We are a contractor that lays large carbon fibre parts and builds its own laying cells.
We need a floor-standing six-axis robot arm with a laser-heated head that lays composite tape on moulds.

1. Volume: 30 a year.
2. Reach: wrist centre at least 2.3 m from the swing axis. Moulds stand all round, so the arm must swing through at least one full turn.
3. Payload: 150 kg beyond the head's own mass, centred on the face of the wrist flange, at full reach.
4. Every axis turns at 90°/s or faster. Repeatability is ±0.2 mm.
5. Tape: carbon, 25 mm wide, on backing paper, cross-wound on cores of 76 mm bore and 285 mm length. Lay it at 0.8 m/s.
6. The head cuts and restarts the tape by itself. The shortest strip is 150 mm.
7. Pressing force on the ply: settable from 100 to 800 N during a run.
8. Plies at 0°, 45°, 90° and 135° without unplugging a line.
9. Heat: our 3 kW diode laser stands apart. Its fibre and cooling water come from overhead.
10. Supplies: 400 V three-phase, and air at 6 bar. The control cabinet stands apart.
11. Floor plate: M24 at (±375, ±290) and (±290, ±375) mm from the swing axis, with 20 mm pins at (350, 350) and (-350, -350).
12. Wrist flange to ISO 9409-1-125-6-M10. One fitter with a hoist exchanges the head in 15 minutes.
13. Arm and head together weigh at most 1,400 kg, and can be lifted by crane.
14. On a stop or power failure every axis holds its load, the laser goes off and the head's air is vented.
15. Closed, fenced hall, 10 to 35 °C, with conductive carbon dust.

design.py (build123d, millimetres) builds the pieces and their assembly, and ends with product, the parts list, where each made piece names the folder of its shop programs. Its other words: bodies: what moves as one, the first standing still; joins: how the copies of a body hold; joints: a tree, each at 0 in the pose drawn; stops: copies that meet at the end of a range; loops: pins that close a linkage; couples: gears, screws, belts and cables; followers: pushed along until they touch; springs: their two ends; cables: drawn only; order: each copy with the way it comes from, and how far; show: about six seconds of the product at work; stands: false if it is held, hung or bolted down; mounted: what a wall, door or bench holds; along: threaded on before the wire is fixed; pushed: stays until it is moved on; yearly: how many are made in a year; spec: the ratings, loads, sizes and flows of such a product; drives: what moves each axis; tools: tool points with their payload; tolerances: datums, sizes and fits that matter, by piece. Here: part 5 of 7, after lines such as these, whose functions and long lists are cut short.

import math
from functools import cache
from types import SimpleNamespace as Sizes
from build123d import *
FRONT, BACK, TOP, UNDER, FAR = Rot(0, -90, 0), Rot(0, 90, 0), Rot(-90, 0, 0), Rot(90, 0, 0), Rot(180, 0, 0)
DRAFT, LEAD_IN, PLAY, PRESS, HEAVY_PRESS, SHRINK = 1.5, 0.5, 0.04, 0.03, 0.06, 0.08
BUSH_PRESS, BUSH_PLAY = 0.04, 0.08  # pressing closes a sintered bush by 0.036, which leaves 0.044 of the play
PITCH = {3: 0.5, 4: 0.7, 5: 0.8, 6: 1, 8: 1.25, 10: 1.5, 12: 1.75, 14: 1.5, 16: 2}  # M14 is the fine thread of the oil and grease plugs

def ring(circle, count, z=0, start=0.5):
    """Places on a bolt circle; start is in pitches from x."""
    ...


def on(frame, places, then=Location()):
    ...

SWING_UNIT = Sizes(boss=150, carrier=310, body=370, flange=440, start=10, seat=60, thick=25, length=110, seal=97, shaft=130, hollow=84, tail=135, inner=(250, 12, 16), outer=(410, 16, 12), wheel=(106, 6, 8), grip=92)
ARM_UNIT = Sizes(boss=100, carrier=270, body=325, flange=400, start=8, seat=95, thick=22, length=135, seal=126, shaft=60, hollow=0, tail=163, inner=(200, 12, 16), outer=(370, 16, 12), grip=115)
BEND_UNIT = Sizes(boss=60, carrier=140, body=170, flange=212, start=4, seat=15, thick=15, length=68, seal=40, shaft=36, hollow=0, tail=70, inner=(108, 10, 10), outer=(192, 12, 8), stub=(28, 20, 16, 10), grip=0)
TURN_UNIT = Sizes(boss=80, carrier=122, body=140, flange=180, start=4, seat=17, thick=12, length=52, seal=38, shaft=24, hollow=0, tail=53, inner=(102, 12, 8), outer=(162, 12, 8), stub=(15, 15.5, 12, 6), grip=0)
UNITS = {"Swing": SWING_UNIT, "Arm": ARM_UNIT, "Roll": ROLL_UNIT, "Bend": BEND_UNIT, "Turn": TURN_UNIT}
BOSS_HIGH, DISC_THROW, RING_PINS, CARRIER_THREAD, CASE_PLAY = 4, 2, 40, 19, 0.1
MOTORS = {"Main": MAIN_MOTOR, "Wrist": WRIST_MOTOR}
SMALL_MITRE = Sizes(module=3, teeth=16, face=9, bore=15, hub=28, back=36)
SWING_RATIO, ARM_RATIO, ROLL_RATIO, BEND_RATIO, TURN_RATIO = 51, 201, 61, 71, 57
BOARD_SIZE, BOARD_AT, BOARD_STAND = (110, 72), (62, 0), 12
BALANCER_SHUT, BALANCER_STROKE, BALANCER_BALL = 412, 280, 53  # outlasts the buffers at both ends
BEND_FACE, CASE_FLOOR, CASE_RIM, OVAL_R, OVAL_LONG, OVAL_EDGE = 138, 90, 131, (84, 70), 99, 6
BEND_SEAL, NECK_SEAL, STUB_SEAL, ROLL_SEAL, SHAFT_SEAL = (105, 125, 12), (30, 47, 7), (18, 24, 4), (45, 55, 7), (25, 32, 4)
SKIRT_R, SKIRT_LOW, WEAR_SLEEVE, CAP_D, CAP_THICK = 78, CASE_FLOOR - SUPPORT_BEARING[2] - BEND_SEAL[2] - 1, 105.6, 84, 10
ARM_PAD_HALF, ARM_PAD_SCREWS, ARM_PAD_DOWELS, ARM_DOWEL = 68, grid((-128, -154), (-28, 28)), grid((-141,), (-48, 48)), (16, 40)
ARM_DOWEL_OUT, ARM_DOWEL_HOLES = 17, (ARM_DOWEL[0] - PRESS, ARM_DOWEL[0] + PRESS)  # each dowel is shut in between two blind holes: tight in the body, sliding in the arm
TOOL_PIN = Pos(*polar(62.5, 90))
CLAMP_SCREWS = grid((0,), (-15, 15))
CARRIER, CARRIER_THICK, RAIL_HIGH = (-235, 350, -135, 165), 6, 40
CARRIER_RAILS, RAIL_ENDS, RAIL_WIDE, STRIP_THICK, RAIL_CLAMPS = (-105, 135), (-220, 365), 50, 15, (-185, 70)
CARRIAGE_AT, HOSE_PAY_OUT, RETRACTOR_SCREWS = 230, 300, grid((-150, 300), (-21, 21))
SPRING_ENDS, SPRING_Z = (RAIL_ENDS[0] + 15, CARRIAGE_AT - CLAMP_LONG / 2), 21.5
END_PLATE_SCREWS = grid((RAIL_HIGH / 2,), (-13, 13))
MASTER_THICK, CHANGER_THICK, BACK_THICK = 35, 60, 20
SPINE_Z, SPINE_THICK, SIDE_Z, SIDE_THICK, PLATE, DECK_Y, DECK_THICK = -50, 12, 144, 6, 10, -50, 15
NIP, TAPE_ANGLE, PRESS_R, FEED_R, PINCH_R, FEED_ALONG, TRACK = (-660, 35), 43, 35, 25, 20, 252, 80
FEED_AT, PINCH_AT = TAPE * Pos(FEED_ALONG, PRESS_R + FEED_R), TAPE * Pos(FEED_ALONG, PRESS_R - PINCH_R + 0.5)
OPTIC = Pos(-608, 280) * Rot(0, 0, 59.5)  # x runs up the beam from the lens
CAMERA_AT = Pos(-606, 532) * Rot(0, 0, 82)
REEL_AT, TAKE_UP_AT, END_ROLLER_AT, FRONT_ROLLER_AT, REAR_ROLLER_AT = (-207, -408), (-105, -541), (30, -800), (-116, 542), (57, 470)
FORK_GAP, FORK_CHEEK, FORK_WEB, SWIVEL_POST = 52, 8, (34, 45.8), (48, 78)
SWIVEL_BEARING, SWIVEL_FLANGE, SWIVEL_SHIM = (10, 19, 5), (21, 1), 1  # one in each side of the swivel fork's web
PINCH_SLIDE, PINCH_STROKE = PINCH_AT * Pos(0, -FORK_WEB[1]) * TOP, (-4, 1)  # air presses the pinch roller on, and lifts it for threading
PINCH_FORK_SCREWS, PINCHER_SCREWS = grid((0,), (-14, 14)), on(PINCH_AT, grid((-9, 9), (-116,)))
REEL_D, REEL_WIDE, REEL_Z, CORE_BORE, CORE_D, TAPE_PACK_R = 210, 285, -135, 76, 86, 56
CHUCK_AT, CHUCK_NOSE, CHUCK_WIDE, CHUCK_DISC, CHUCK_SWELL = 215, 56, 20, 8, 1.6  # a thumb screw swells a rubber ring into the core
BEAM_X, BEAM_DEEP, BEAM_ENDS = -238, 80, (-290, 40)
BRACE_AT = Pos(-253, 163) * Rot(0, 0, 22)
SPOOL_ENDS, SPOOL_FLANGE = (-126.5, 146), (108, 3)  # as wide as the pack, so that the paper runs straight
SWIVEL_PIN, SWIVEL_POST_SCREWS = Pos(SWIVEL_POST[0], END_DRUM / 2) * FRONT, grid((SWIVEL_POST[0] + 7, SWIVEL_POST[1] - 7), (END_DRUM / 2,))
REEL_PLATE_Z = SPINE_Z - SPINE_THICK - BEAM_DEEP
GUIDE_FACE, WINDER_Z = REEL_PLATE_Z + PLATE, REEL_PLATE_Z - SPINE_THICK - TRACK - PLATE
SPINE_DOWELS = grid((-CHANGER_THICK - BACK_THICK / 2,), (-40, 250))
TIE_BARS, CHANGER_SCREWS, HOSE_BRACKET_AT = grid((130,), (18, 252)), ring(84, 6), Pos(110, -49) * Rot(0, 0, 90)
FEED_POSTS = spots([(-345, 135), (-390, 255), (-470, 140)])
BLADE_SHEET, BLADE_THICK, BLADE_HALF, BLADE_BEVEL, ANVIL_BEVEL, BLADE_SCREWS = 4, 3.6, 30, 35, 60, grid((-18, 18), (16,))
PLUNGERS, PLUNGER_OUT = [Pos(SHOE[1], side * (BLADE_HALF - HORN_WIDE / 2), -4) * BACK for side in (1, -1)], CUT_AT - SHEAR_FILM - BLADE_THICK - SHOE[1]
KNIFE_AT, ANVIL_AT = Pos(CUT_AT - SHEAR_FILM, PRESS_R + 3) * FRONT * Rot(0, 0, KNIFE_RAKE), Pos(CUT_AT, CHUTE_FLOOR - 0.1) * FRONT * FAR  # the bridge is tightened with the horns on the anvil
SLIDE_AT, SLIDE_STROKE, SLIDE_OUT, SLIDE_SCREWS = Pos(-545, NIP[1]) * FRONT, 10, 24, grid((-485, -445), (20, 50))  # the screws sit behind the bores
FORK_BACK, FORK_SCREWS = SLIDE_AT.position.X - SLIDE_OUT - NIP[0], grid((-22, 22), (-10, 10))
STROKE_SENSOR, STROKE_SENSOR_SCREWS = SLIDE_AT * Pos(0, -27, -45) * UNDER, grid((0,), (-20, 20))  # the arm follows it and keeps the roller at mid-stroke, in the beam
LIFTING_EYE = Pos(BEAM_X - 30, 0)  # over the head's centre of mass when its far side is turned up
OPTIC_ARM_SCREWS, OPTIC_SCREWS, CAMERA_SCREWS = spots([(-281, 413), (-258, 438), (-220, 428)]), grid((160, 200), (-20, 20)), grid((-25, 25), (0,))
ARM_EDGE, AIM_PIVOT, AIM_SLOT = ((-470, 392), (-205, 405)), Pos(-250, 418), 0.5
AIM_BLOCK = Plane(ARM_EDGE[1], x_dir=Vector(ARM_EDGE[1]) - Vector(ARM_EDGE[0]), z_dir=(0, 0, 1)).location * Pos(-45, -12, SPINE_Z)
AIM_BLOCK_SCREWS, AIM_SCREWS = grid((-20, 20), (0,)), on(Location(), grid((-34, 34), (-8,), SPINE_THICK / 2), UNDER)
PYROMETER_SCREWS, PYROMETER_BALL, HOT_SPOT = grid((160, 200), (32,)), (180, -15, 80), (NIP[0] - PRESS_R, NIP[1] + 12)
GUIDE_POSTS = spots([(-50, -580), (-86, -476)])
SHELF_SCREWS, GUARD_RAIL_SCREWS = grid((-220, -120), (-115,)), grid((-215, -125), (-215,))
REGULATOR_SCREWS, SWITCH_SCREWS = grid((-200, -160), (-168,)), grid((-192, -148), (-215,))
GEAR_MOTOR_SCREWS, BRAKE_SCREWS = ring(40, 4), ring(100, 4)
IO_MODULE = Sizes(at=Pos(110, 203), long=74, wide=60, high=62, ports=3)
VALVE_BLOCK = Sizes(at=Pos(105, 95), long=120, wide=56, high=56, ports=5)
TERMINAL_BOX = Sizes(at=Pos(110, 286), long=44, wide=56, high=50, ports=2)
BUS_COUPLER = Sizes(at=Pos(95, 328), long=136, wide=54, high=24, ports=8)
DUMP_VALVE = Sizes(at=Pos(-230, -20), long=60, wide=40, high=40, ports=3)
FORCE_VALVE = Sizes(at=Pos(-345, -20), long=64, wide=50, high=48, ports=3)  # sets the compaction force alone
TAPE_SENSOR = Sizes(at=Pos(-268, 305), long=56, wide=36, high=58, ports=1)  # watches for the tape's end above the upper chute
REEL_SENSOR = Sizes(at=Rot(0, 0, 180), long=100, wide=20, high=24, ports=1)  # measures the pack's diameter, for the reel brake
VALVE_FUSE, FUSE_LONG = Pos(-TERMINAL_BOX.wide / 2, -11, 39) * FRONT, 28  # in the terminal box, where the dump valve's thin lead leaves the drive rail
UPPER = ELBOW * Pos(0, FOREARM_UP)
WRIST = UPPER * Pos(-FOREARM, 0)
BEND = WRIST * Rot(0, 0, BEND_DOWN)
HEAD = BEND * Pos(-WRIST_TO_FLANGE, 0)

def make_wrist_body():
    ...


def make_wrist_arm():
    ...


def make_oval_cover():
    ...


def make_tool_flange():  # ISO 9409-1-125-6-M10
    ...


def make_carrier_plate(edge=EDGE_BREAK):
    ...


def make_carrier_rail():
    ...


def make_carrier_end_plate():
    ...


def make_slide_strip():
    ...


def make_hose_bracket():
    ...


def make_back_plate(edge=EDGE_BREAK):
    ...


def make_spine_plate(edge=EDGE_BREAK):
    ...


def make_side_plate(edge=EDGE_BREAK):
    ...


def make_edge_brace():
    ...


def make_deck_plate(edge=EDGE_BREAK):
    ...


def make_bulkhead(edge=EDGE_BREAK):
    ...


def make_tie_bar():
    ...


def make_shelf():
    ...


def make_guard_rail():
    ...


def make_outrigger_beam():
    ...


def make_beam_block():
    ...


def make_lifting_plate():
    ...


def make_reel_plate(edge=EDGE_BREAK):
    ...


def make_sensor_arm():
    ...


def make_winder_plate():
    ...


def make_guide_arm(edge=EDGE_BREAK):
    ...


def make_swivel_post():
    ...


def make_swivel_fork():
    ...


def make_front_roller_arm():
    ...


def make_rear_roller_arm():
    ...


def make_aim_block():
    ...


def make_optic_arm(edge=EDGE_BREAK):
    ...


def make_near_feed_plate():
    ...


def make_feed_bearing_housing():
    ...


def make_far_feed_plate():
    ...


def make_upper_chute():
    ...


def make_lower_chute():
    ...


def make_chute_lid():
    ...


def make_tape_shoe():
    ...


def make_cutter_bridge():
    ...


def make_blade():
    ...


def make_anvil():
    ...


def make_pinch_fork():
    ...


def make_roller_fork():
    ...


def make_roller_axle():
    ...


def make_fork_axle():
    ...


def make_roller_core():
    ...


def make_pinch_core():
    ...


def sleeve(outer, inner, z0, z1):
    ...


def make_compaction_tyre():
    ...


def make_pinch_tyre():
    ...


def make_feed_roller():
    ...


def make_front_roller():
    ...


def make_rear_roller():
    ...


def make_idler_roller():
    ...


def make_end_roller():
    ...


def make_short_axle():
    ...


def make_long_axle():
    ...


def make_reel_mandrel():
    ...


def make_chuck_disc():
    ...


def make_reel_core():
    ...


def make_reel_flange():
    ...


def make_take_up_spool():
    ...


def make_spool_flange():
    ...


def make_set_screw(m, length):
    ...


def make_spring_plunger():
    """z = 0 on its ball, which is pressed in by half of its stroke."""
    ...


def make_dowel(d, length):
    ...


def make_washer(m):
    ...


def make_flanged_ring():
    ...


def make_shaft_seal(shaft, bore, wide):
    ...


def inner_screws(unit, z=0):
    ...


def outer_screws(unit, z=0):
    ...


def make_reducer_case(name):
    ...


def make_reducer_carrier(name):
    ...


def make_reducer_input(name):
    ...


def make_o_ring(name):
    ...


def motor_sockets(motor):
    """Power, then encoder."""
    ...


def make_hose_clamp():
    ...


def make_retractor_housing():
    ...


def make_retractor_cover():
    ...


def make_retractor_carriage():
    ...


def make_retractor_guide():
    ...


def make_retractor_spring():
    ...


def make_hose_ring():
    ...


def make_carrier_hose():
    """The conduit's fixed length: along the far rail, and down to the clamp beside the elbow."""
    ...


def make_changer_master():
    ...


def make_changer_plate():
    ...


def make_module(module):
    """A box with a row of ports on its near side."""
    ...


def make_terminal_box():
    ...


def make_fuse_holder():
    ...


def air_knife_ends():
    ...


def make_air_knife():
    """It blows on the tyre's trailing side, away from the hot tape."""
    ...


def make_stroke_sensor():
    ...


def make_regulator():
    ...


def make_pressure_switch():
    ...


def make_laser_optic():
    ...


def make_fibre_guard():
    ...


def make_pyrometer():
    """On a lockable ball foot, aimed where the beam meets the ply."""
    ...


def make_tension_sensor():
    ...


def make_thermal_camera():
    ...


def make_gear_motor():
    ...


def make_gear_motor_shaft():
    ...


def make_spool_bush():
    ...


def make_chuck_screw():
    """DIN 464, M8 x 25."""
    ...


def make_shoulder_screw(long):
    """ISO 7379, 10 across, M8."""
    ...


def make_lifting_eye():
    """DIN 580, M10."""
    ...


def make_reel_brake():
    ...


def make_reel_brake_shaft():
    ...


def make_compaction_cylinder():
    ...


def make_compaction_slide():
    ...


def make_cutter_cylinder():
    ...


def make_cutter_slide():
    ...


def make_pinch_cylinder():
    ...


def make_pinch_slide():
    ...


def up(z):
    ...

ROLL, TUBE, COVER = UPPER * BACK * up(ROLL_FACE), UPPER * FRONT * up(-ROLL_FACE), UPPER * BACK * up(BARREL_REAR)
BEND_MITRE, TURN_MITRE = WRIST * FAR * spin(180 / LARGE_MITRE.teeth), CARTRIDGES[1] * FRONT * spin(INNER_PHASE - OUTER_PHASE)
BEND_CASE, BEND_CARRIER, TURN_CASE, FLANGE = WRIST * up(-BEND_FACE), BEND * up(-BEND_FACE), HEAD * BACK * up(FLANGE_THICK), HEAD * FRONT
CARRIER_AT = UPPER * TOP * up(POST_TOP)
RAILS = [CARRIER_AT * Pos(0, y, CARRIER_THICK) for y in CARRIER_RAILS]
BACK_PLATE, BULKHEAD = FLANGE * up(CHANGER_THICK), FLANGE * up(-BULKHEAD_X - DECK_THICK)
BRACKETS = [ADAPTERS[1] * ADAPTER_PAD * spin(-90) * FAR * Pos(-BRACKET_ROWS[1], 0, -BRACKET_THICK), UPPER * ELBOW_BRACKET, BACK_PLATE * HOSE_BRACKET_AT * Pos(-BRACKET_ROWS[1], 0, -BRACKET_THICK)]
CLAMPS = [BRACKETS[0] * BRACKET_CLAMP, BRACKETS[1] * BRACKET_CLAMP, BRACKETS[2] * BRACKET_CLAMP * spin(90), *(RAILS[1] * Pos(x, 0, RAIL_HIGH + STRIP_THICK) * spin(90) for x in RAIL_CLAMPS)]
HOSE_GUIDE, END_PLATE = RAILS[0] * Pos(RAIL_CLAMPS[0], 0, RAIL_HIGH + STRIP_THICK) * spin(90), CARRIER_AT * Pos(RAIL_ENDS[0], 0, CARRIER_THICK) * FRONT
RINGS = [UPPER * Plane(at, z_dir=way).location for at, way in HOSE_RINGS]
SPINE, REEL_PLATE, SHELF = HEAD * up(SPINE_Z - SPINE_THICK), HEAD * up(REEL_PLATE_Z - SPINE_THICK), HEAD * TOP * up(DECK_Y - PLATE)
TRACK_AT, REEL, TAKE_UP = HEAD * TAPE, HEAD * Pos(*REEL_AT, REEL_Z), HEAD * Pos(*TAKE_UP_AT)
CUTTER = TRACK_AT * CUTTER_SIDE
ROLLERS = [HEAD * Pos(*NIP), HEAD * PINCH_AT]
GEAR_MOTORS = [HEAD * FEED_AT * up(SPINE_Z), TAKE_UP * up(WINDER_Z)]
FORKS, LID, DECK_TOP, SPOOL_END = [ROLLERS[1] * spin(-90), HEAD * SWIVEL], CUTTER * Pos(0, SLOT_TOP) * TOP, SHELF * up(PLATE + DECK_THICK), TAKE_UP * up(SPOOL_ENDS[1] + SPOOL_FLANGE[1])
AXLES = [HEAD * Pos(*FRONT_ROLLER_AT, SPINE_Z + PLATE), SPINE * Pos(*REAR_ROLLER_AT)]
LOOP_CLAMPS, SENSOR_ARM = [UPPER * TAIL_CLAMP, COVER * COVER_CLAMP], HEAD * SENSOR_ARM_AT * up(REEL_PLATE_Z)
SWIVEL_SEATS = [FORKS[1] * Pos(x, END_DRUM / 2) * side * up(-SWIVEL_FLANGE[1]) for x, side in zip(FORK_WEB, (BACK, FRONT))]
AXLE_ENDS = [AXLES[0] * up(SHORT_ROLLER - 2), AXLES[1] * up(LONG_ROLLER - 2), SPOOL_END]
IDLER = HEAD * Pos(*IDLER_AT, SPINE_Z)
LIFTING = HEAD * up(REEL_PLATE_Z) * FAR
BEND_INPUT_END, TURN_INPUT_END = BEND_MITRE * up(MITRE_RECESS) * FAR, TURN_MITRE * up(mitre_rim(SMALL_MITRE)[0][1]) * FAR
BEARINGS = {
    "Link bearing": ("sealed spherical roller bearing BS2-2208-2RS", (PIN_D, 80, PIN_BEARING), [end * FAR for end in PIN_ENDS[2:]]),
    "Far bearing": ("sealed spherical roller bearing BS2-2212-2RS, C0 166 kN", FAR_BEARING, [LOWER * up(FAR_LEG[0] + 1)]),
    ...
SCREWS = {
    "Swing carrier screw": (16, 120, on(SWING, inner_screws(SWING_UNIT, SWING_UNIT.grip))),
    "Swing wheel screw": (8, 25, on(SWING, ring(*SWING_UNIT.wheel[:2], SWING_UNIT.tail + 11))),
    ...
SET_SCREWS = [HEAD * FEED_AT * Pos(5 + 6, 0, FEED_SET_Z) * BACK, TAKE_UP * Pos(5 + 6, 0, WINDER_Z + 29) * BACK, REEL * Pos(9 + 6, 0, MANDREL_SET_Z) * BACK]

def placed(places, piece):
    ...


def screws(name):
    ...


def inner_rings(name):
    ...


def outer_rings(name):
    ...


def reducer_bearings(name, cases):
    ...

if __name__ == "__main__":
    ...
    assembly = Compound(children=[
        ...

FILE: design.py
        BEND_CARRIER * make_reducer_carrier("Bend"),  # Bend reducer carrier-1
        BEND_MITRE * up(BEND_FACE) * FAR * make_reducer_input("Bend"),  # Bend reducer input-1
        BEND_INPUT_END * make_washer(10),  # Bend input washer-1
        *reducer_bearings("Bend", [BEND_CASE]),  # Bend main bearing
        BEND_CASE * up(BEND_UNIT.seal) * make_o_ring("Bend"),  # Bend O-ring-1
        BEND * make_wrist_body(),  # Wrist body-1
        WRIST * up(SKIRT_LOW) * sleeve(WEAR_SLEEVE, BEND_SEAL[0] - SHRINK, 0, BEND_SEAL[2]),  # Wear sleeve-1
        BEND * up(SKIRT_LOW) * make_shaft_seal(WEAR_SLEEVE, *BEND_SEAL[1:]),  # Bend seal-1
        BEND_CARRIER * FAR * make_wrist_arm(),  # Wrist arm-1
        *placed(on(BEND_CARRIER * up(-ARM_DOWEL_OUT), ARM_PAD_DOWELS), make_dowel(*ARM_DOWEL)),  # Arm pad dowel
        BEND * up(CASE_RIM) * make_oval_cover(),  # Oval cover-1
        TURN_CASE * make_reducer_case("Turn"),  # Turn reducer case-1
        TURN_CASE * make_reducer_carrier("Turn"),  # Turn reducer carrier-1
        TURN_MITRE * up(SMALL_MITRE.back + TURN_UNIT.tail) * FAR * make_reducer_input("Turn"),  # Turn reducer input-1
        TURN_INPUT_END * make_washer(6),  # Turn input washer-1
        *reducer_bearings("Turn", [TURN_CASE]),  # Turn main bearing
        TURN_CASE * up(TURN_UNIT.seal) * make_o_ring("Turn"),  # Turn O-ring-1
        FLANGE * make_tool_flange(),  # Tool flange-1
        CARRIER_AT * make_carrier_plate(),  # Carrier plate-1
        RAILS[0] * make_retractor_housing(),  # Retractor housing-1
        RAILS[0] * up(RAIL_HIGH) * make_retractor_cover(),  # Retractor cover-1
        HOSE_GUIDE * make_retractor_guide(),  # Retractor guide-1
        RAILS[0] * Pos(CARRIAGE_AT, 0) * make_retractor_carriage(),  # Retractor carriage-1
        RAILS[0] * Pos(SPRING_ENDS[0], 0, SPRING_Z) * BACK * make_retractor_spring(),  # Retractor spring-1
        END_PLATE * make_carrier_end_plate(),  # Carrier end plate-1
        RAILS[1] * make_carrier_rail(),  # Carrier rail-1
        RAILS[1] * up(RAIL_HIGH) * make_slide_strip(),  # Slide strip-1
        *placed(BRACKETS, make_hose_bracket()),  # Hose bracket
        *placed(CLAMPS, make_hose_clamp()),  # Hose clamp
        UPPER * make_carrier_hose(),  # Carrier hose-1
        *placed(RINGS, make_hose_ring()),  # Hose ring
        FLANGE * TOOL_PIN * up(-10) * make_dowel(10, 20),  # Tool dowel-1
        FLANGE * make_changer_master(),  # Changer master-1
        FLANGE * make_changer_plate(),  # Changer plate-1
        BACK_PLATE * make_back_plate(),  # Back plate-1
        SPINE * make_spine_plate(),  # Spine plate-1
        *placed(on(SPINE, SPINE_DOWELS), make_dowel(6, 24)),  # Spine dowel
        HEAD * up(SIDE_Z) * make_side_plate(),  # Side plate-1
        HEAD * BRACE_AT * up(SIDE_Z - PLATE) * make_edge_brace(),  # Edge brace-1
        SHELF * up(PLATE) * make_deck_plate(),  # Deck plate-1
        BULKHEAD * make_bulkhead(),  # Bulkhead-1
        *placed(on(BACK_PLATE * up(BACK_THICK), TIE_BARS) + on(HEAD * up(-TRACK / 2), FEED_POSTS) + on(HEAD * up(WINDER_Z + PLATE), GUIDE_POSTS), make_tie_bar()),  # Tie bar
        BACK_PLATE * up(BACK_THICK) * IO_MODULE.at * make_module(IO_MODULE),  # Drive module-1
        BACK_PLATE * up(BACK_THICK) * VALVE_BLOCK.at * make_module(VALVE_BLOCK),  # Valve block-1
        BACK_PLATE * up(BACK_THICK) * TERMINAL_BOX.at * make_terminal_box(),  # Terminal box-1
        BACK_PLATE * up(BACK_THICK) * TERMINAL_BOX.at * VALVE_FUSE * make_fuse_holder(),  # Valve fuse-1
        BULKHEAD * up(DECK_THICK) * BUS_COUPLER.at * make_module(BUS_COUPLER),  # Bus coupler-1
        DECK_TOP * DUMP_VALVE.at * make_module(DUMP_VALVE),  # Dump valve-1
        DECK_TOP * FORCE_VALVE.at * make_module(FORCE_VALVE),  # Force valve-1
        HEAD * up(SPINE_Z) * TAPE_SENSOR.at * make_module(TAPE_SENSOR),  # Tape sensor-1
        SENSOR_ARM * make_sensor_arm(),  # Sensor arm-1
        SENSOR_ARM * up(PLATE) * REEL_SENSOR.at * make_module(REEL_SENSOR),  # Reel sensor-1
        SHELF * make_shelf(),  # Shelf-1
        SHELF * Pos(0, GUARD_RAIL_SCREWS[0].position.Y) * make_guard_rail(),  # Guard rail-1
        SHELF * make_regulator(),  # Air regulator-1
        SHELF * up(PLATE) * make_pressure_switch(),  # Pressure switch-1
        HEAD * Pos(BEAM_X, 0, REEL_PLATE_Z) * make_outrigger_beam(),  # Outrigger beam-1
        SPINE * make_beam_block(),  # Beam block-1
        LIFTING * make_lifting_plate(),  # Lifting plate-1
        LIFTING * LIFTING_EYE * up(BACK_THICK) * make_lifting_eye(),  # Lifting eye-1
        REEL_PLATE * make_reel_plate(),  # Reel plate-1
        REEL_PLATE * Pos(*REEL_AT) * make_reel_brake(),  # Reel brake-1
        REEL_PLATE * Pos(*REEL_AT) * make_reel_brake_shaft(),  # Reel brake shaft-1
        REEL * make_reel_mandrel(),  # Reel mandrel-1
        REEL * make_reel_core(),  # Reel core-1
        REEL * sleeve(CORE_BORE + CHUCK_SWELL, CHUCK_NOSE, CHUCK_AT, CHUCK_AT + CHUCK_WIDE),  # Chuck ring-1
        REEL * up(CHUCK_AT + CHUCK_WIDE) * make_chuck_disc(),  # Chuck disc-1
        REEL * up(CHUCK_AT + CHUCK_WIDE + CHUCK_DISC) * make_chuck_screw(),  # Chuck screw-1
        *placed([REEL, REEL * up(REEL_WIDE - 6)], make_reel_flange()),  # Reel flange
        REEL * sleeve(2 * TAPE_PACK_R, CORE_D, 6, REEL_WIDE - 6),  # Tape pack-1
        TAKE_UP * make_take_up_spool(),  # Take-up spool-1
        *placed([TAKE_UP * up(SPOOL_ENDS[0] - SPOOL_FLANGE[1]), TAKE_UP * up(SPOOL_ENDS[1])], make_spool_flange()),  # Spool flange
        *placed(AXLE_ENDS, make_washer(8)),  # Axle end washer
        HEAD * up(WINDER_Z) * make_winder_plate(),  # Winder plate-1
        TAKE_UP * up(GUIDE_FACE) * make_spool_bush(),  # Spool bush-1
        *placed(GEAR_MOTORS, make_gear_motor()),  # Gear motor
        *placed(GEAR_MOTORS, make_gear_motor_shaft()),  # Gear motor shaft
        *placed(SET_SCREWS, make_set_screw(6, 6)),  # Hub set screw
        HEAD * up(REEL_PLATE_Z) * make_guide_arm(),  # Guide arm-1
        FORKS[1] * make_swivel_post(),  # Swivel post-1
        FORKS[1] * SWIVEL_PIN * make_shoulder_screw(16),  # Swivel screw-1
        *placed(SWIVEL_SEATS, sleeve(14, SWIVEL_BEARING[0], -SWIVEL_SHIM, 0)),  # Swivel shim
        FORKS[1] * TOP * make_swivel_fork(),  # Swivel fork-1
        *placed(on(Location(), FORKS, up(-FORK_GAP / 2)), make_fork_axle()),  # Fork axle
        HEAD * up(SPINE_Z) * make_front_roller_arm(),  # Front roller arm-1
        SPINE * up(-PLATE) * make_rear_roller_arm(),  # Rear roller arm-1
        AXLES[0] * make_short_axle(),  # Short axle-1
        IDLER * make_tension_sensor(),  # Tension sensor-1
        AXLES[1] * make_long_axle(),  # Long axle-1
        AXLES[0] * up(0.5) * make_front_roller(),  # Front roller-1
        FORKS[1] * make_end_roller(),  # End roller-1
        IDLER * up(0.5) * make_idler_roller(),  # Idler roller-1
        AXLES[1] * up(0.5) * make_rear_roller(),  # Rear roller-1
        HEAD * up(SPINE_Z) * make_far_feed_plate(),  # Far feed plate-1
        HEAD * up(TRACK / 2) * make_near_feed_plate(),  # Near feed plate-1
        HEAD * FEED_AT * up(-SPINE_Z) * make_feed_bearing_housing(),  # Feed bearing housing-1
        HEAD * make_pinch_cylinder(),  # Pinch cylinder-1
        HEAD * make_pinch_slide(),  # Pinch slide-1
        FORKS[0] * TOP * make_pinch_fork(),  # Pinch fork-1
        TRACK_AT * make_upper_chute(),  # Upper chute-1
        CUTTER * make_lower_chute(),  # Lower chute-1
        LID * make_chute_lid(),  # Chute lid-1
        LID * make_tape_shoe(),  # Tape shoe-1
        *placed(on(LID, PLUNGERS, up(PLUNGER_OUT)), make_spring_plunger()),  # Blade plunger
        HEAD * FEED_AT * make_feed_roller(),  # Feed roller-1
        CUTTER * make_cutter_bridge(),  # Cutter bridge-1
        CUTTER * make_cutter_cylinder(),  # Cutter cylinder-1
        CUTTER * make_cutter_slide(),  # Cutter slide-1
        CUTTER * KNIFE_AT * make_blade(),  # Blade-1
        CUTTER * ANVIL_AT * make_anvil(),  # Anvil-1
        HEAD * make_compaction_cylinder(),  # Compaction cylinder-1
        HEAD * make_compaction_slide(),  # Compaction slide-1
        ROLLERS[0] * TOP * make_roller_fork(),  # Roller fork-1
        ROLLERS[0] * make_air_knife(),  # Air knife-1
        HEAD * STROKE_SENSOR * make_stroke_sensor(),  # Stroke sensor-1
        ROLLERS[0] * up(-TRACK / 2) * make_roller_axle(),  # Roller axle-1
        ROLLERS[0] * make_roller_core(),  # Roller core-1
        ROLLERS[1] * make_pinch_core(),  # Pinch core-1
        *placed([roller * side * up(gap / 2 - 16.5) for roller, gap in zip(ROLLERS, (TRACK, FORK_GAP)) for side in (Location(), FAR)], sleeve(16 + BUSH_PRESS, 12, 0, 16)),  # Roller bush
        ROLLERS[0] * make_compaction_tyre(),  # Compaction tyre-1
        ROLLERS[1] * make_pinch_tyre(),  # Pinch tyre-1
        HEAD * up(SPINE_Z) * make_optic_arm(),  # Optic arm-1
        SPINE * AIM_PIVOT * up(1) * make_dowel(8, 20),  # Aim dowel-1
        HEAD * AIM_BLOCK * make_aim_block(),  # Aim block-1
        *placed(on(HEAD * AIM_BLOCK, AIM_SCREWS), make_set_screw(5, 20)),  # Aim screw
        HEAD * OPTIC * make_laser_optic(),  # Laser optic-1
        HEAD * OPTIC * make_fibre_guard(),  # Fibre guard-1
        HEAD * OPTIC * make_pyrometer(),  # Pyrometer-1
        HEAD * CAMERA_AT * up(SPINE_Z + PLATE) * make_thermal_camera(),  # Thermal camera-1
        *inner_rings("Link bearing"),  # Link bearing inner ring
        *outer_rings("Link bearing"),  # Link bearing outer ring
        *inner_rings("Far bearing"),  # Far bearing inner ring
        *outer_rings("Far bearing"),  # Far bearing outer ring
        *inner_rings("Tube bearing"),  # Tube bearing inner ring
        *outer_rings("Tube bearing"),  # Tube bearing outer ring
        *inner_rings("Shaft bearing"),  # Shaft bearing inner ring
        *outer_rings("Shaft bearing"),  # Shaft bearing outer ring
        *inner_rings("Nose bearing"),  # Nose bearing inner ring
        *outer_rings("Nose bearing"),  # Nose bearing outer ring
        *inner_rings("Stalk bearing"),  # Stalk bearing inner ring
        *outer_rings("Stalk bearing"),  # Stalk bearing outer ring
        *inner_rings("Steady bearing"),  # Steady bearing inner ring
        *outer_rings("Steady bearing"),  # Steady bearing outer ring
        *inner_rings("Neck bearing"),  # Neck bearing inner ring
        *outer_rings("Neck bearing"),  # Neck bearing outer ring
        *inner_rings("Stub bearing"),  # Stub bearing inner ring
        *outer_rings("Stub bearing"),  # Stub bearing outer ring
        *inner_rings("Cross bearing"),  # Cross bearing inner ring
        *outer_rings("Cross bearing"),  # Cross bearing outer ring
        *inner_rings("Support bearing"),  # Support bearing inner ring
        *outer_rings("Support bearing"),  # Support bearing outer ring
        *inner_rings("Feed bearing"),  # Feed bearing inner ring
        *outer_rings("Feed bearing"),  # Feed bearing outer ring
        *inner_rings("Swivel bearing"),  # Swivel bearing inner ring
        *placed(SWIVEL_SEATS, make_flanged_ring()),  # Swivel bearing outer ring
        *screws("Swing carrier screw"),  # Swing carrier screw
        *screws("Swing wheel screw"),  # Swing wheel screw
        *screws("Column screw"),  # Column screw
        *screws("Hub screw"),  # Hub screw
        *screws("Arm case screw"),  # Arm case screw
        *screws("Gland screw"),  # Gland screw
        *screws("Clip screw"),  # Clip screw
        *screws("Loop gland screw"),  # Loop gland screw
        *screws("Sensor arm screw"),  # Sensor arm screw
        *screws("Loop clamp screw"),  # Loop clamp screw
        *screws("Adapter screw"),  # Adapter screw
        *screws("Swing motor screw"),  # Swing motor screw
        *screws("Arm motor screw"),  # Arm motor screw
        *screws("Wrist motor screw"),  # Wrist motor screw
        *screws("Pin screw, thread lock"),  # Pin screw, thread lock
        *screws("Swing pinion screw, thread lock"),  # Swing pinion screw, thread lock
        *screws("Elbow pin screw, thread lock"),  # Elbow pin screw, thread lock
        *screws("Roll case screw"),  # Roll case screw
        *screws("Roll wheel screw"),  # Roll wheel screw
        *screws("Forearm screw"),  # Forearm screw
        *screws("Gear cover screw"),  # Gear cover screw
        *screws("Turn wheel screw, thread lock"),  # Turn wheel screw, thread lock
        *screws("Wrist screw"),  # Wrist screw
        *screws("Bearing cap screw"),  # Bearing cap screw
        *screws("Cartridge screw"),  # Cartridge screw
        *screws("Spur screw, thread lock"),  # Spur screw, thread lock
        *screws("Bend input screw, thread lock"),  # Bend input screw, thread lock
        *screws("Turn input screw, thread lock"),  # Turn input screw, thread lock
        *screws("Bend case screw"),  # Bend case screw
        *screws("Wrist arm screw"),  # Wrist arm screw
        *screws("Arm pad screw"),  # Arm pad screw
        *screws("Oval cover screw"),  # Oval cover screw
        *screws("Turn case screw"),  # Turn case screw
        *screws("Flange screw"),  # Flange screw
        *screws("Panel screw"),  # Panel screw
        *screws("Earth screw"),  # Earth screw
        *screws("Socket screw"),  # Socket screw
        *screws("Board screw"),  # Board screw
        *screws("Carrier screw, thread lock"),  # Carrier screw, thread lock
        *screws("Rail screw"),  # Rail screw
        *screws("Retractor screw"),  # Retractor screw
        *screws("End plate screw"),  # End plate screw
        *screws("Bracket screw"),  # Bracket screw
        *screws("Clamp screw"),  # Clamp screw
        *screws("Changer screw"),  # Changer screw
        *screws("Back plate screw"),  # Back plate screw
        *screws("Spine screw"),  # Spine screw
        *screws("Deck screw"),  # Deck screw
        *screws("Side plate screw"),  # Side plate screw
        *screws("Brace screw"),  # Brace screw
        *screws("Rear tie screw"),  # Rear tie screw
        *screws("Front tie screw"),  # Front tie screw
        *screws("Module screw"),  # Module screw
        *screws("Shelf screw"),  # Shelf screw
        *screws("Guard rail screw"),  # Guard rail screw
        *screws("Regulator screw"),  # Regulator screw
        *screws("Switch screw"),  # Switch screw
        *screws("Beam screw"),  # Beam screw
        *screws("Reel plate screw"),  # Reel plate screw
        *screws("Brake screw"),  # Brake screw
        *screws("Gear motor screw"),  # Gear motor screw
        *screws("Guide post screw"),  # Guide post screw
        *screws("Guide arm screw"),  # Guide arm screw
        *screws("Swivel post screw"),  # Swivel post screw
        *screws("Small fork screw"),  # Small fork screw
        *screws("Pinch fork screw"),  # Pinch fork screw
        *screws("Pinch cylinder screw"),  # Pinch cylinder screw
        *screws("Feed housing screw"),  # Feed housing screw
        *screws("Lid screw"),  # Lid screw
        *screws("Axle end screw"),  # Axle end screw
        *screws("Near arm screw"),  # Near arm screw
        *screws("Far arm screw"),  # Far arm screw
        *screws("Stub axle screw"),  # Stub axle screw
        *screws("Idler screw"),  # Idler screw
        *screws("Optic screw"),  # Optic screw
        *screws("Pyrometer screw"),  # Pyrometer screw
        *screws("Far post screw"),  # Far post screw
        *screws("Near post screw"),  # Near post screw
        *screws("Far chute screw"),  # Far chute screw
        *screws("Near chute screw"),  # Near chute screw
        *screws("Bridge screw"),  # Bridge screw
        *screws("Cutter screw"),  # Cutter screw
        *screws("Blade screw"),  # Blade screw
        *screws("Slide screw"),  # Slide screw
        *screws("Fork screw"),  # Fork screw
        *screws("Fork axle screw"),  # Fork axle screw
        *screws("Air knife screw"),  # Air knife screw
        *screws("Stroke sensor screw"),  # Stroke sensor screw
        *screws("Aim block screw"),  # Aim block screw
    ])


# ---------------------------------------------------------------- product


def n(name, first=1, last=None):
    """Names of a piece's copies, from first to last."""
    if last is None:
        last = first
    return [f"{name}-{k}" for k in range(first, last + 1)]


def one(*names):
    """The first copy of each piece, and every copy of a screw."""
    return [copy for name in names for copy in n(name, 1, len(SCREWS[name][2]) if name in SCREWS else 1)]


def nth(k, *names):
    return [f"{name}-{k}" for name in names]


def share(name, k, parts):
    """The k-th of so many equal sets of a screw."""
    count = len(SCREWS[name][2]) // parts
    return n(name, (k - 1) * count + 1, k * count)


def point(frame, x=0, y=0, z=0):
    return [round(v, 3) for v in (frame * Pos(x, y, z)).position]


def way(frame, x=0, y=0, z=1):
    return [round(v, 6) for v in (frame * Pos(x, y, z)).position - frame.position]


def case_of(unit, k=1):
    return nth(k, f"{unit} reducer case", f"{unit} O-ring") + n(f"{unit} main bearing", 2 * k - 1, 2 * k)


def carrier_of(unit, k=1):
    return n(f"{unit} reducer carrier", k) + (n(f"{unit} cycloid disc", 2 * k - 1, 2 * k) if UNITS[unit].grip else [])


def reducer(unit, k=1):
    return case_of(unit, k) + carrier_of(unit, k) + n(f"{unit} reducer input", k)


def stator_of(size, k):
    return nth(k, f"{size} motor stator", f"{size} motor brake", f"{size} motor encoder")


def servo(size, k):
    return stator_of(size, k) + n(f"{size} motor rotor", k)


def bearing(name, k=1):
    return nth(k, f"{name} inner ring", f"{name} outer ring")


def mitre(size, k):
    """In the order in which they go onto their shaft."""
    return nth(k, f"{size} mitre shim", "Small key" if size == "Small" else "Large mitre key", f"{size} mitre gear")


def put(copies, frame=None, travel=200):
    """A step of assembly: the copies come down the frame's z."""
    return {"put": copies, "from": way(frame), "travel": travel} if frame is not None else {"put": copies}


def steer(copies, frame, *moves):
    return {"put": copies, "path": [way(frame, *move) for move in moves]}


def drive_in(name, k=1, parts=1):
    m, length, places = SCREWS[name]
    return put(share(name, k, parts), places[(k - 1) * len(places) // parts], length + 3 * m)


def reach_in(name):
    """Screws between the forearm's flanges come from the side."""
    m, length, places = SCREWS[name]
    return [{"put": [copy], "path": [way(place, z=length + m), way(TUBE, *point(TUBE.inverse() * place)[:2], 0)]} for copy, place in zip(one(name), places)]


def built(name, *group):
    return {"group": name, "steps": list(group)}


def hinge(name, parent, frame, limits=None, moves=None, **more):
    return {"name": name, "type": "hinge", "on": parent, "moves": moves or name, "at": point(frame), "axis": way(frame), **({"range": limits} if limits else {}), **more}


def slide(name, parent, frame, limits):
    return {**hinge(name, parent, frame, limits), "type": "slide"}


def geared(follows, drive, ratio, between, **more):
    return {"follows": follows, "drive": drive, "ratio": ratio, "between": between, **more}


def made(material, finish, *names):
    return {name: {"folder": name.lower().replace(" ", "_").replace("-", "_"), "material": material, "finish": finish} for name in names}


def sold(name, finish, grams=None, material=None, threads=None):
    return {key: value for key, value in dict(bought=name, finish=finish, grams=grams, material=material, threads=threads).items() if value}


def threads(places, m, depth, male=False, pitch=None):
    return [{"male": male, "d": m, "pitch": pitch or PITCH[m], "from": point(place), "to": point(place, z=-depth)} for place in places]


def plug_thread(m, place=Location(), male=False):
    return threads([place * up(10)], m, 10, male, 1.5 if m == 40 else 1)


def reducer_pieces(key, name, case, carrier, shaft, races, wheel=0):
    """The parts of one bought reducer, with the grams of each."""
    unit = UNITS[key]
    if unit.hollow:
        tapping = threads(ring(*unit.wheel[:2], unit.tail), unit.wheel[2], 16)
    else:
        tapping = None if unit is ARM_UNIT else threads([up(unit.tail + unit.stub[1])], unit.stub[3], 2 * unit.stub[3])
    pieces = {
        f"{key} reducer case": sold(name, WHITE if key in ("Arm", "Roll") else "blackened steel", case, "steel", threads(outer_screws(unit, unit.seat + unit.thick), 12, unit.thick) if unit is SWING_UNIT else None),
        f"{key} reducer carrier": sold(name, "steel", carrier, "steel", None if unit.grip else threads(on(FAR, inner_screws(unit)), unit.inner[2], CARRIER_THREAD)),
        f"{key} reducer input": sold(name, "ground steel", shaft, "steel", tapping),
        f"{key} main bearing": sold(name, "ground steel", races, "bearing steel 100Cr6"),
        f"{key} O-ring": sold(name, "black rubber", material="rubber NBR"),
    }
    return pieces | ({f"{key} cycloid disc": sold(name, "ground steel", wheel, "steel")} if unit.grip else {})


def motor_pieces(key, name, grams):
    motor = MOTORS[key]
    return {
        f"{key} motor stator": sold(name, "black paint", grams[0], "steel", [row for socket, m in zip(motor_sockets(motor), motor.sockets) for row in plug_thread(m, socket, True)]),
        f"{key} motor rotor": sold(name, "steel", grams[1], "steel", threads([up(-motor.reach) * FAR], motor.end, 24)),
        f"{key} motor brake": sold(name, "blackened steel", grams[2], "steel"),
        f"{key} motor encoder": sold(name, "black paint", grams[3], "aluminium"),
    }


def via(body, frame, *points):
    return [(body, (frame * Pos(*p)).position) for p in points]


def cable(d, finish, *runs):
    """A cable through the points of its runs; at each it heads from the one before to the one after."""
    stations = [station for run in runs for station in run]
    before, after = [stations[0], *stations[:-1]], [*stations[1:], stations[-1]]
    through = []
    for (body, at), (_, a), (_, b) in zip(stations, before, after):
        heading = sum(((q - p) / (q - p).length ** 2 for p, q in ((a, at), (at, b)) if p != q), Vector()).normalized()
        through.append([body, [round(v, 1) for v in at], [round(v, 3) for v in heading]])
    return {"d": d, "finish": finish, "through": through}


WHITE, IRON, CAST_ALLOY, ALLOY, GEAR_STEEL, SHAFT_STEEL = "#ecebe4 paint", "ductile iron", "aluminium A356", "aluminium 6061-T6", "case-hardening steel 16MnCr5", "alloy steel 42CrMo4"
CAST_TEMPER = "T6"  # the foundry solution treats, quenches and ages the aluminium castings before they are machined
ARM_REDUCER = f"cycloidal reducer {ARM_RATIO}:1, 4900 N m, two discs, main bearings for 11000 N m, sealed"
BALANCER_NAME = f"hydropneumatic counterbalance cylinder, pulling, bore 70, stroke {BALANCER_STROKE}, 25 kN, with 2 l accumulator and sealed, lined spherical bearings GE 40"
GEAR_MOTOR_NAME = "brushless planetary gear motor 52 mm, 24 V 120 W, 2 N m, 500 rpm, with encoder"
REEL_BRAKE_NAME = "magnetic particle brake 24 V 12 W, 6 N m, with its own bearings"
COMPACTOR_NAME, CUTTER_NAME = "guided twin air cylinder, two bores 40, stroke 20, 6 bar", "guided twin air cylinder, two bores 16, stroke 6, 6 bar"
CHANGER_NAME = "hand-locked tool changer for ISO 9409-1-125, 250 kg"
PINCHER_NAME = "guided twin air cylinder, two bores 20, stroke 5, 6 bar"
RETRACTOR_NAME = f"spring retractor slide for corrugated conduit 70, stroke {HOSE_PAY_OUT}, 100 N"
ELBOW_BEARING_NAME = "single-row tapered roller bearing ISO 355 3EB, bore 70, outside 125, C0 156 kN"

PIECES = {
    **made(IRON, WHITE, "Base", "Column", "Lower arm", "Crank", "Link", "Elbow housing"),
    **made(CAST_ALLOY, WHITE, "Motor adapter", "Gear cover", "Forearm", "Wrist housing", "Wrist body"),
    **made(ALLOY, WHITE, "Elbow cap", "Wrist arm"),
    **made(GEAR_STEEL, "steel", "Swing wheel", "Swing pinion", "Roll pinion", "Bend pinion", "Turn pinion", "Roll wheel", "Bend wheel", "Turn wheel", "Inner spur", "Outer spur", "Large mitre gear", "Small mitre gear"),

    **made(SHAFT_STEEL, "steel", "Short pin", "Long pin", "Elbow pin", "Bend tube", "Bend stub", "Turn shaft", "Turn stub", "Cross shaft", "Tool flange"),
    **made("steel C45", "steel", "Pin plate", "Cable tube", "Bearing cartridge", "Bearing cap"),
    **made("stainless steel 303", "stainless steel", "Roller axle", "Roller core", "Feed roller", "Short axle", "Long axle"),
    **made(ALLOY, "aluminium", "Connector panel", "Back plate", "Edge brace", "Deck plate", "Bulkhead", "Tie bar", "Shelf", "Beam block", "Reel plate", "Guide arm", "Front roller arm", "Rear roller arm", "Optic arm",
           "Near feed plate", "Far feed plate", "Upper chute", "Lower chute", "Cutter bridge", "Roller fork", "Reel mandrel", "Chuck disc", "Take-up spool"),
    **made("aluminium 6063-T6", "aluminium", "Carrier rail", "Guard rail", "Outrigger beam"),
    **made(ALLOY, "#4a4c4e paint", "Spine plate"),
    **made(ALLOY, "#1f2222 paint", "Side plate", "Carrier plate"),
    **made("mild steel S235", "black paint", "Hose bracket"),
    **made("tool steel O1", "ground steel", "Blade"),
    **made(ALLOY, "#deded6 paint", "Oval cover"),
    **made("acetal (POM)", "black plastic", "Guard ring"),
    **made("acetal (POM)", "white plastic", "Front roller", "Rear roller", "End roller"),
    **made("acetal (POM)", "#b5c63a plastic", "Slide strip"),
    **made("silicone", "#d8d2bf rubber", "Compaction tyre"),
    **made("rubber NBR", "black rubber", "Pinch tyre"),
    **made("MDF", "#94693f paint", "Reel flange"),
    **made("phenolic laminate", "#4a3524 plastic", "Reel core"),
    **made("FR4", "green plastic", "Encoder board"),
    **made(SHAFT_STEEL, "steel", "Crank pin", "Stop pin"),
    **made("mild steel S235", "steel", "Stop ring", "Elbow shim"),
    **made(ALLOY, "aluminium", "Winder plate", "Spool flange", "Swivel post", "Swivel fork", "Pinch fork", "Feed bearing housing", "Chute lid", "Tape shoe", "Aim block", "Sensor arm", "Lifting plate"),
    **made("stainless steel 303", "stainless steel", "Fork axle", "Pinch core"),
    **made("acetal (POM)", "white plastic", "Idler roller"),
    **made("tool steel O1", "ground steel", "Anvil"),
    **made(ALLOY, "#1f2222 paint", "Carrier end plate"),
    **reducer_pieces("Swing", f"hollow cycloidal reducer {SWING_RATIO}:1, 3100 N m, two discs, main bearings for 20000 N m, sealed", 28000, 29000, 6500, 1800, 6500),
    **reducer_pieces("Arm", ARM_REDUCER, 22000, 22000, 2500, 1500, 6000),
    **reducer_pieces("Roll", f"hollow cycloidal reducer {ROLL_RATIO}:1, 980 N m, two discs, main bearings for 6000 N m, sealed", 11000, 19000, 5000, 850),
    **reducer_pieces("Bend", f"cycloidal reducer {BEND_RATIO}:1, 1000 N m, two discs, main bearings for 2600 N m, sealed", 4500, 6400, 500, 300),
    **reducer_pieces("Turn", f"cycloidal reducer {TURN_RATIO}:1, 600 N m, two discs, main bearings for 2000 N m, sealed", 2000, 4000, 150, 140),
    **motor_pieces("Main", "AC servo motor 400 V 5.5 kW, 30 N m, peak 85 N m, 4500 rpm, with 24 V brake 55 N m and absolute encoder", (14000, 7000, 2500, 500)),
    **motor_pieces("Wrist", "AC servo motor 400 V 2.5 kW, 10 N m, peak 28 N m, 4500 rpm, with 24 V brake 14 N m and absolute encoder", (5500, 3000, 1200, 300)),
    **{f"{name} {side} ring": sold("{}, {} x {} x {}".format(kind, *sizes), "ground steel", material="bearing steel 100Cr6") for name, (kind, sizes, _) in BEARINGS.items() for side in ("inner", "outer")},
    **{name: sold(f"ISO4762 M{m}x{length}", "zinc steel") for name, (m, length, _) in SCREWS.items()},
    "Elbow bearing outer ring": sold(ELBOW_BEARING_NAME, "ground steel", 412, "bearing steel 100Cr6"),
    "Elbow bearing inner ring": sold(ELBOW_BEARING_NAME, "ground steel", 838, "bearing steel 100Cr6"),
    "Tube seal": sold("rotary shaft seal 80 x 100 x 10", "black rubber", 62, "rubber NBR"),
    "Input seal": sold("rotary shaft seal 60 x 80 x 8", "black rubber", 38, "rubber FKM"),
    "Elbow seal": sold("rotary shaft seal 90 x 125 x 12", "black rubber", 130, "rubber NBR"),
    "Pinion seal": sold("rotary shaft seal 45 x 62 x 8", "black rubber", 25, "rubber FKM"),
    **{name: sold("rotary shaft seal {} x {} x {}".format(*sizes), "black rubber", grams, "rubber FKM") for name, sizes, grams in (
        ("Bend seal", BEND_SEAL, 90), ("Neck seal", NECK_SEAL, 16), ("Turn stub seal", STUB_SEAL, 2), ("Roll wheel seal", ROLL_SEAL, 13), ("Turn shaft seal", SHAFT_SEAL, 3))},
    "Wear sleeve": sold("thin-walled shaft wear sleeve 105 x 12, ground", "stainless steel", material="stainless steel 304"),
    "Dust seal": sold("axial lip seal for a 325 shaft", "black rubber", material="rubber NBR"),
    "Stop buffer": sold("rubber buffer 50 x 30 with stud M10", "black rubber", 110, "rubber", threads([Location()], 10, 20, True)),
    "Grease plug": sold("magnetic screw plug DIN908 M14x1.5", "zinc steel", 17, "steel", threads([Location()], 14, 10, True)),
    "Oil plug": sold("screw plug DIN908 M14x1.5 with captive sealing ring", "zinc steel", 17, "steel", threads([Location()], 14, 10, True)),
    "Flush plug": sold("taper screw plug DIN906 M14x1.5, steel, hexagon socket 7", "zinc steel", 9, "steel", threads([Location()], 14, 10, True)),
    "Sealing cap": sold("rubber-covered end cap 55 x 9", "black rubber", 22, "rubber NBR"),
    "Pinion cap": sold("rubber-covered end cap 32 x 7", "black rubber", 9, "rubber NBR"),
    "Nose wave washer": {**sold("wave spring washer for a 52 bearing, 45 x 51.5 x 0.5, free height 4.5, 100 N at 2.5", "blackened steel", material="spring steel"), "flexible": True},
    "Tube retaining ring": {**sold("internal circlip without lugs, 62 x 2", "blackened steel", material="spring steel"), "flexible": True},
    "Shaft retaining ring": {**sold("internal circlip without lugs, 47 x 1.75", "blackened steel", material="spring steel"), "flexible": True},
    "Zero pin": sold("half-length taper grooved pin 8 x 30, steel, ISO 8745", "blackened steel", material="steel"),
    "Arm pad dowel": sold("hardened dowel pin 16 m6 x 40, steel, ISO 8734", "steel", material="steel"),
    "Large mitre shim": sold("shim ring 28 x 40 x 0.5, steel, DIN 988", "steel", material="steel"),
    "Small mitre shim": sold("shim ring 15 x 21 x 0.5, steel, DIN 988", "steel", material="steel"),
    "Zero gauge": sold("mastering cartridge M8", "blackened steel", 45, "steel", threads([Location()], 8, 12, True)),
    "Harness gland": sold("split cable gland with flange and slotted rubber insert, 64", "black plastic", 220, "PA6-GF30"),
    "Harness clip": sold("P-clip 64 mm, band 20 wide, rubber-lined steel, M8", "zinc steel", 60, "steel"),
    "Loop gland": sold("split cable gland with flange and slotted rubber insert, 34", "black plastic", 90, "PA6-GF30"),
    "Loop clamp": sold("split cable clamp on a tall foot, with slotted rubber insert, 34", "black paint", 300, "aluminium"),
    "Balancer cylinder": sold(BALANCER_NAME, "black paint", 14000, "steel"),
    "Balancer ball": sold(BALANCER_NAME, "chrome", 165, "bearing steel 100Cr6"),
    "Balancer rod": sold(BALANCER_NAME, "chrome", 2800, "steel"),
    "Elbow cap screw": sold("ISO10642 M8x20", WHITE),
    "Guard set screw": sold("ISO4026 M8x20", "blackened steel"),
    "Hub set screw": sold("ISO4026 M6x6", "blackened steel"),
    "Cover dowel": sold("ISO2338 8x24", "steel"),
    "Tool dowel": sold("ISO2338 10x20", "steel"),
    "Bend feather key": sold("parallel key DIN6885 A 5 x 5 x 25", "steel", material="steel C45"),
    "Turn feather key": sold("parallel key DIN6885 A 5 x 5 x 28", "steel", material="steel C45"),
    "Swing pinion washer": sold("hardened shaft end washer for M12", "zinc steel", material="steel"),
    "Turn wheel washer": sold("hardened shaft end washer for M8", "zinc steel", material="steel"),
    "Spur washer": sold("hardened shaft end washer for M6", "zinc steel", material="steel"),
    "Bend input washer": sold("hardened shaft end washer for M10", "zinc steel", material="steel"),
    "Turn input washer": sold("hardened shaft end washer for M6", "zinc steel", material="steel"),
    "Bend wheel key": sold("parallel key DIN6885 A 8 x 7 x 20", "steel", material="steel C45"),
    "Turn wheel key": sold("parallel key DIN6885 A 6 x 6 x 14", "steel", material="steel C45"),
    "Large mitre key": sold("parallel key DIN6885 A 5 x 5 x 16", "steel", material="steel C45"),
    "Small key": sold("parallel key DIN6885 A 5 x 5 x 12", "steel", material="steel C45"),
    "Spur key": sold("parallel key DIN6885 A 5 x 5 x 18", "steel", material="steel C45"),
    "Roller bush": sold("sintered bronze bush 12 x 16 x 16", "bronze", material="sintered bronze"),
    "Spool bush": sold("flanged polymer bush 22 x 25 x 11.5", "grey plastic", material="acetal (POM)"),
    "Chuck ring": sold("rubber expansion ring 56 x 75 x 22", "black rubber", material="rubber NBR"),
    "Chuck screw": sold("knurled thumb screw DIN 464 M8 x 25", "zinc steel", material="steel", threads=threads([Location()], 8, 25, True)),
    "Air inlet": sold("push-in bulkhead union for 8 mm air tube, M14", "nickel", 30, "brass", threads([Location()], 14, 14, True)),
    "Earth lug": sold("ring cable lug M8 for 10 mm2", "zinc steel", 6, "copper"),
    "Earth lock washer": sold("toothed lock washer DIN 6798 A for M8", "zinc steel", material="spring steel"),
    "Main power plug": sold("keyed angled servo power plug M40, 630 V 70 A", "#3a3c3e paint", 420, "zinc", plug_thread(40)),
    "Wrist power plug": sold("keyed angled servo power plug M23, 630 V 30 A", "#3a3c3e paint", 140, "zinc", plug_thread(23)),
    "Encoder plug": sold("keyed angled signal plug M17, 8 poles, 60 V 3.6 A", "#3a3c3e paint", 70, "zinc", plug_thread(17)),
    "Power socket": sold("heavy-duty panel socket, 24 poles and earth, 500 V 40 A", "grey paint", 300, "aluminium"),
    "Signal socket": sold("circular panel socket with settable key, 12 poles, 60 V 10 A", "nickel", 40, "brass", threads([Location()], 14, 14, True)),
    "Standoff": sold("male-female hexagon standoff M3 x 12 + 6", "brass", material="brass", threads=threads([Location()], 3, 6, True) + threads([up(BOARD_STAND)], 3, 8)),
    "Hose clamp": sold("split hose clamp with foot for corrugated conduit 70", "black plastic", 480, "PA6-GF30", threads(on(FAR, CLAMP_SCREWS), 8, 23)),
    "Hose ring": sold("split protector ring for corrugated conduit 70", "black plastic", 110, "PA6"),
    "Carrier hose": sold("corrugated polyurethane conduit 70", "#1b1c55 rubber", 1500, "TPU"),
    "Retractor housing": sold(RETRACTOR_NAME, "aluminium", 1500, "aluminium", threads(on(Location(), RETRACTOR_SCREWS, FAR), 5, 13) + threads(on(Pos(RAIL_ENDS[0], 0) * FRONT, END_PLATE_SCREWS), 6, 11.5)),
    "Retractor cover": sold(RETRACTOR_NAME, "#b5c63a plastic", 530, "acetal (POM)"),
    "Retractor guide": sold(RETRACTOR_NAME, "black plastic", 600, "PA6-GF30"),
    "Retractor carriage": sold(RETRACTOR_NAME, "black plastic", 620, "PA6-GF30"),
    "Retractor spring": sold(RETRACTOR_NAME, "steel", material="spring steel"),
    "Changer master": sold(CHANGER_NAME, "steel", 4000, "steel"),
    "Changer plate": sold(CHANGER_NAME, "aluminium", 1600, "aluminium", threads(on(up(CHANGER_THICK), CHANGER_SCREWS), 10, 18)),
    "Drive module": sold("two-axis motor and brake drive module 24 V 30 A, with load cell input", "black plastic", 400),
    "Valve block": sold("pneumatic valve terminal, five valves, 24 V 5 W", "white plastic", 600),
    "Terminal box": sold("plug-in distribution box 24 V, fused 30 A for drives and 4 A for logic", "light grey plastic", 150, threads=threads([VALVE_FUSE], 12, 10, pitch=1)),
    "Bus coupler": sold("fieldbus I/O module, eight ports, 24 V 3 W", "#2d3f7a plastic", 300),
    "Air regulator": sold("air filter regulator G1/4, 6 bar", "aluminium", 450, "aluminium", threads(REGULATOR_SCREWS, 6, 12)),
    "Dump valve": sold("3/2 solenoid dump valve G1/4, normally closed, 24 V 3 W", "aluminium", 220, "aluminium"),
    "Force valve": sold("proportional pressure regulator G1/8, 0.05 to 6 bar, relieving, 24 V 3 W, with pressure feedback", "aluminium", 300, "aluminium"),
    "Valve fuse": sold("screw-in fuse holder M12 with lead, fuse 5 x 20, 1 A", "black plastic", 15, "PA6-GF30 V0", threads([Location()], 12, 8, True, 1)),
    "Air knife": sold("air knife, slot 70 x 0.05, 230 l/min at 6 bar", "aluminium", 110, "aluminium", threads(air_knife_ends(), 5, 11)),
    "Stroke sensor": sold("magnetic position transmitter for air cylinders, 25 mm, 0.05 mm, 24 V 1 W", "black plastic", 25),
    "Tape sensor": sold("photoelectric sensor with background suppression, 24 V 1 W", "black plastic", 90),
    "Reel sensor": sold("laser distance sensor, 50 to 200 mm, 24 V 1 W", "aluminium", 90),
    "Blade plunger": sold("ball plunger M4 x 9 with thread lock, stroke 0.8, 12 to 18 N", "stainless steel", 1, "stainless steel 303", threads([up(-0.4)], 4, 9, True)),
    "Aim dowel": sold("ISO2338 8x20", "steel"),
    "Aim screw": sold("ISO4026 M5x20", "blackened steel"),
    "Tension sensor": sold("strain gauge load cell axle 16 mm, 200 N", "stainless steel", 120, "stainless steel 304", threads([FAR], 8, 18)),
    "Swivel screw": sold("shoulder screw ISO 7379 10 x 16, M8", "blackened steel", 24, "steel", threads([Location()], 8, 13, True)),
    "Swivel shim": sold("shim ring 10 x 14 x 1, steel", "steel", material="steel"),
    "Lifting eye": sold("eye bolt DIN 580 M10, 230 kg, with thread lock", "zinc steel", 110, "steel", threads([Location()], 10, 17, True)),
    "Ring keeper screw": sold("shoulder screw ISO 7379 10 x 16, M8", "blackened steel", 24, "steel", threads([Location()], 8, 13, True)),
    "Spine dowel": sold("ISO2338 6x24", "steel"),
    "Axle end washer": sold("hardened shaft end washer for M8", "zinc steel", material="steel"),
    "Pinch cylinder": sold(PINCHER_NAME, "aluminium", 340, "aluminium", threads(on(up(TRACK / 2), PINCHER_SCREWS), 6, 12)),
    "Pinch slide": sold(PINCHER_NAME, "steel", 170, "steel", threads(on(PINCH_SLIDE, PINCH_FORK_SCREWS), 5, 10)),
    "Pressure switch": sold("air pressure sensor 24 V", "#b23a22 plastic", 80),
    "Laser optic": sold("water-cooled homogeniser optic with fibre plug and wedge prism, for a 3 kW diode laser", "aluminium", 5500, "aluminium",
                        threads(on(up(-TRACK / 2), OPTIC_SCREWS, FAR), 6, 12) + threads(on(up(TRACK / 2), PYROMETER_SCREWS), 5, 12)),
    "Fibre guard": sold("split ball clamp for a fibre conduit", "#16172c plastic", 300, "PA6"),
    "Pyrometer": sold("infrared pyrometer 24 V 1 W, on a lockable ball foot", "black paint", 320, "aluminium"),
    "Thermal camera": sold("thermal camera 24 V 3 W", "aluminium", 320, "aluminium", threads(on(Location(), CAMERA_SCREWS, FAR), 6, 12)),
    "Gear motor": sold(GEAR_MOTOR_NAME, "black paint", 1300, "steel", threads(GEAR_MOTOR_SCREWS, 4, 12)),
    "Gear motor shaft": sold(GEAR_MOTOR_NAME, "steel", 100, "steel"),
    "Reel brake": sold(REEL_BRAKE_NAME, "aluminium", 2200, "steel", threads(BRAKE_SCREWS, 6, 15)),
    "Reel brake shaft": sold(REEL_BRAKE_NAME, "steel", 700, "steel"),
    "Compaction cylinder": sold(COMPACTOR_NAME, "#b9b49a paint", 1230, "aluminium", threads(on(up(SPINE_Z), SLIDE_SCREWS, FAR), 8, 15) + threads(on(STROKE_SENSOR, STROKE_SENSOR_SCREWS), 4, 9)),
    "Compaction slide": sold(COMPACTOR_NAME, "steel", 670, "steel", threads(on(SLIDE_AT * up(SLIDE_OUT), FORK_SCREWS), 6, 11)),
    "Cutter cylinder": sold(CUTTER_NAME, "aluminium", 260, "aluminium"),
    "Cutter slide": sold(CUTTER_NAME, "steel", 150, "steel", threads(on(KNIFE_AT, BLADE_SCREWS), 5, 10)),
    "Tape pack": {**sold("carbon fibre tape with backing paper, cross-wound", "black plastic", 1600), "prop": True},
}

# Carbon dust can short 400 V, so the electrical parts are dust-tight; sealant and gland close the base's room round the encoder board
DUST_TIGHT = [*(f"{size} motor {part}" for size in MOTORS for part in ("stator", "rotor", "brake", "encoder")), "Main power plug", "Wrist power plug", "Encoder plug", "Power socket", "Signal socket", "Harness gland",
              "Drive module", "Valve block", "Terminal box", "Bus coupler", "Dump valve", "Force valve", "Valve fuse", "Stroke sensor", "Tape sensor", "Reel sensor", "Tension sensor", "Pressure switch",
              "Pyrometer", "Thermal camera", "Gear motor", "Gear motor shaft", "Reel brake", "Reel brake shaft"]
for electrical in DUST_TIGHT:
    PIECES[electrical]["bought"] += ", IP65"

BODIES = {
    "base": one("Base"),
    "column": [*one("Column", "Column screw", "Tube seal", "Dust seal", "Adapter screw", "Swing motor screw", "Arm motor screw", "Hose bracket", "Hose clamp"), *case_of("Swing"), *case_of("Arm", 1), *case_of("Arm", 2),
               *n("Motor adapter", 1, 2), *n("Input seal", 1, 2), *stator_of("Main", 1), *stator_of("Main", 2), *stator_of("Main", 3), *n("Main power plug", 1, 3), *n("Encoder plug", 1, 3), *n("Grease plug", 1, 4), "Oil plug-1",
               *one("Stop pin", "Arm case screw", "Harness gland"), *share("Gland screw", 1, 2), "Stop buffer-5", "Flush plug-8", "Balancer ball-2",
               *nth(2, "Short pin", "Pin plate", "Pin screw, thread lock"), *n("Bracket screw", 1, 2), *n("Clamp screw", 1, 2)],
    "stop ring": ["Stop ring-1", *n("Stop buffer", 6, 7)],
    "swing input": one("Swing reducer input", "Swing wheel", "Swing wheel screw"),
    "swing rotor": one("Main motor rotor", "Swing pinion", "Swing pinion washer", "Swing pinion screw, thread lock"),
    "shoulder rotor": ["Main motor rotor-2", "Arm reducer input-1"],
    "elbow rotor": ["Main motor rotor-3", "Arm reducer input-2"],
    "lower arm": [*nth(1, "Lower arm", "Short pin", "Balancer ball", "Pin plate", "Pin screw, thread lock"), *carrier_of("Arm", 1), *share("Hub screw", 1, 2), *n("Stop buffer", 1, 4),
                  "Harness gland-2", *share("Gland screw", 2, 2), *n("Elbow bearing outer ring", 1, 2), *n("Elbow seal", 1, 2), *one("Far bearing outer ring", "Loop gland", "Loop gland screw")],
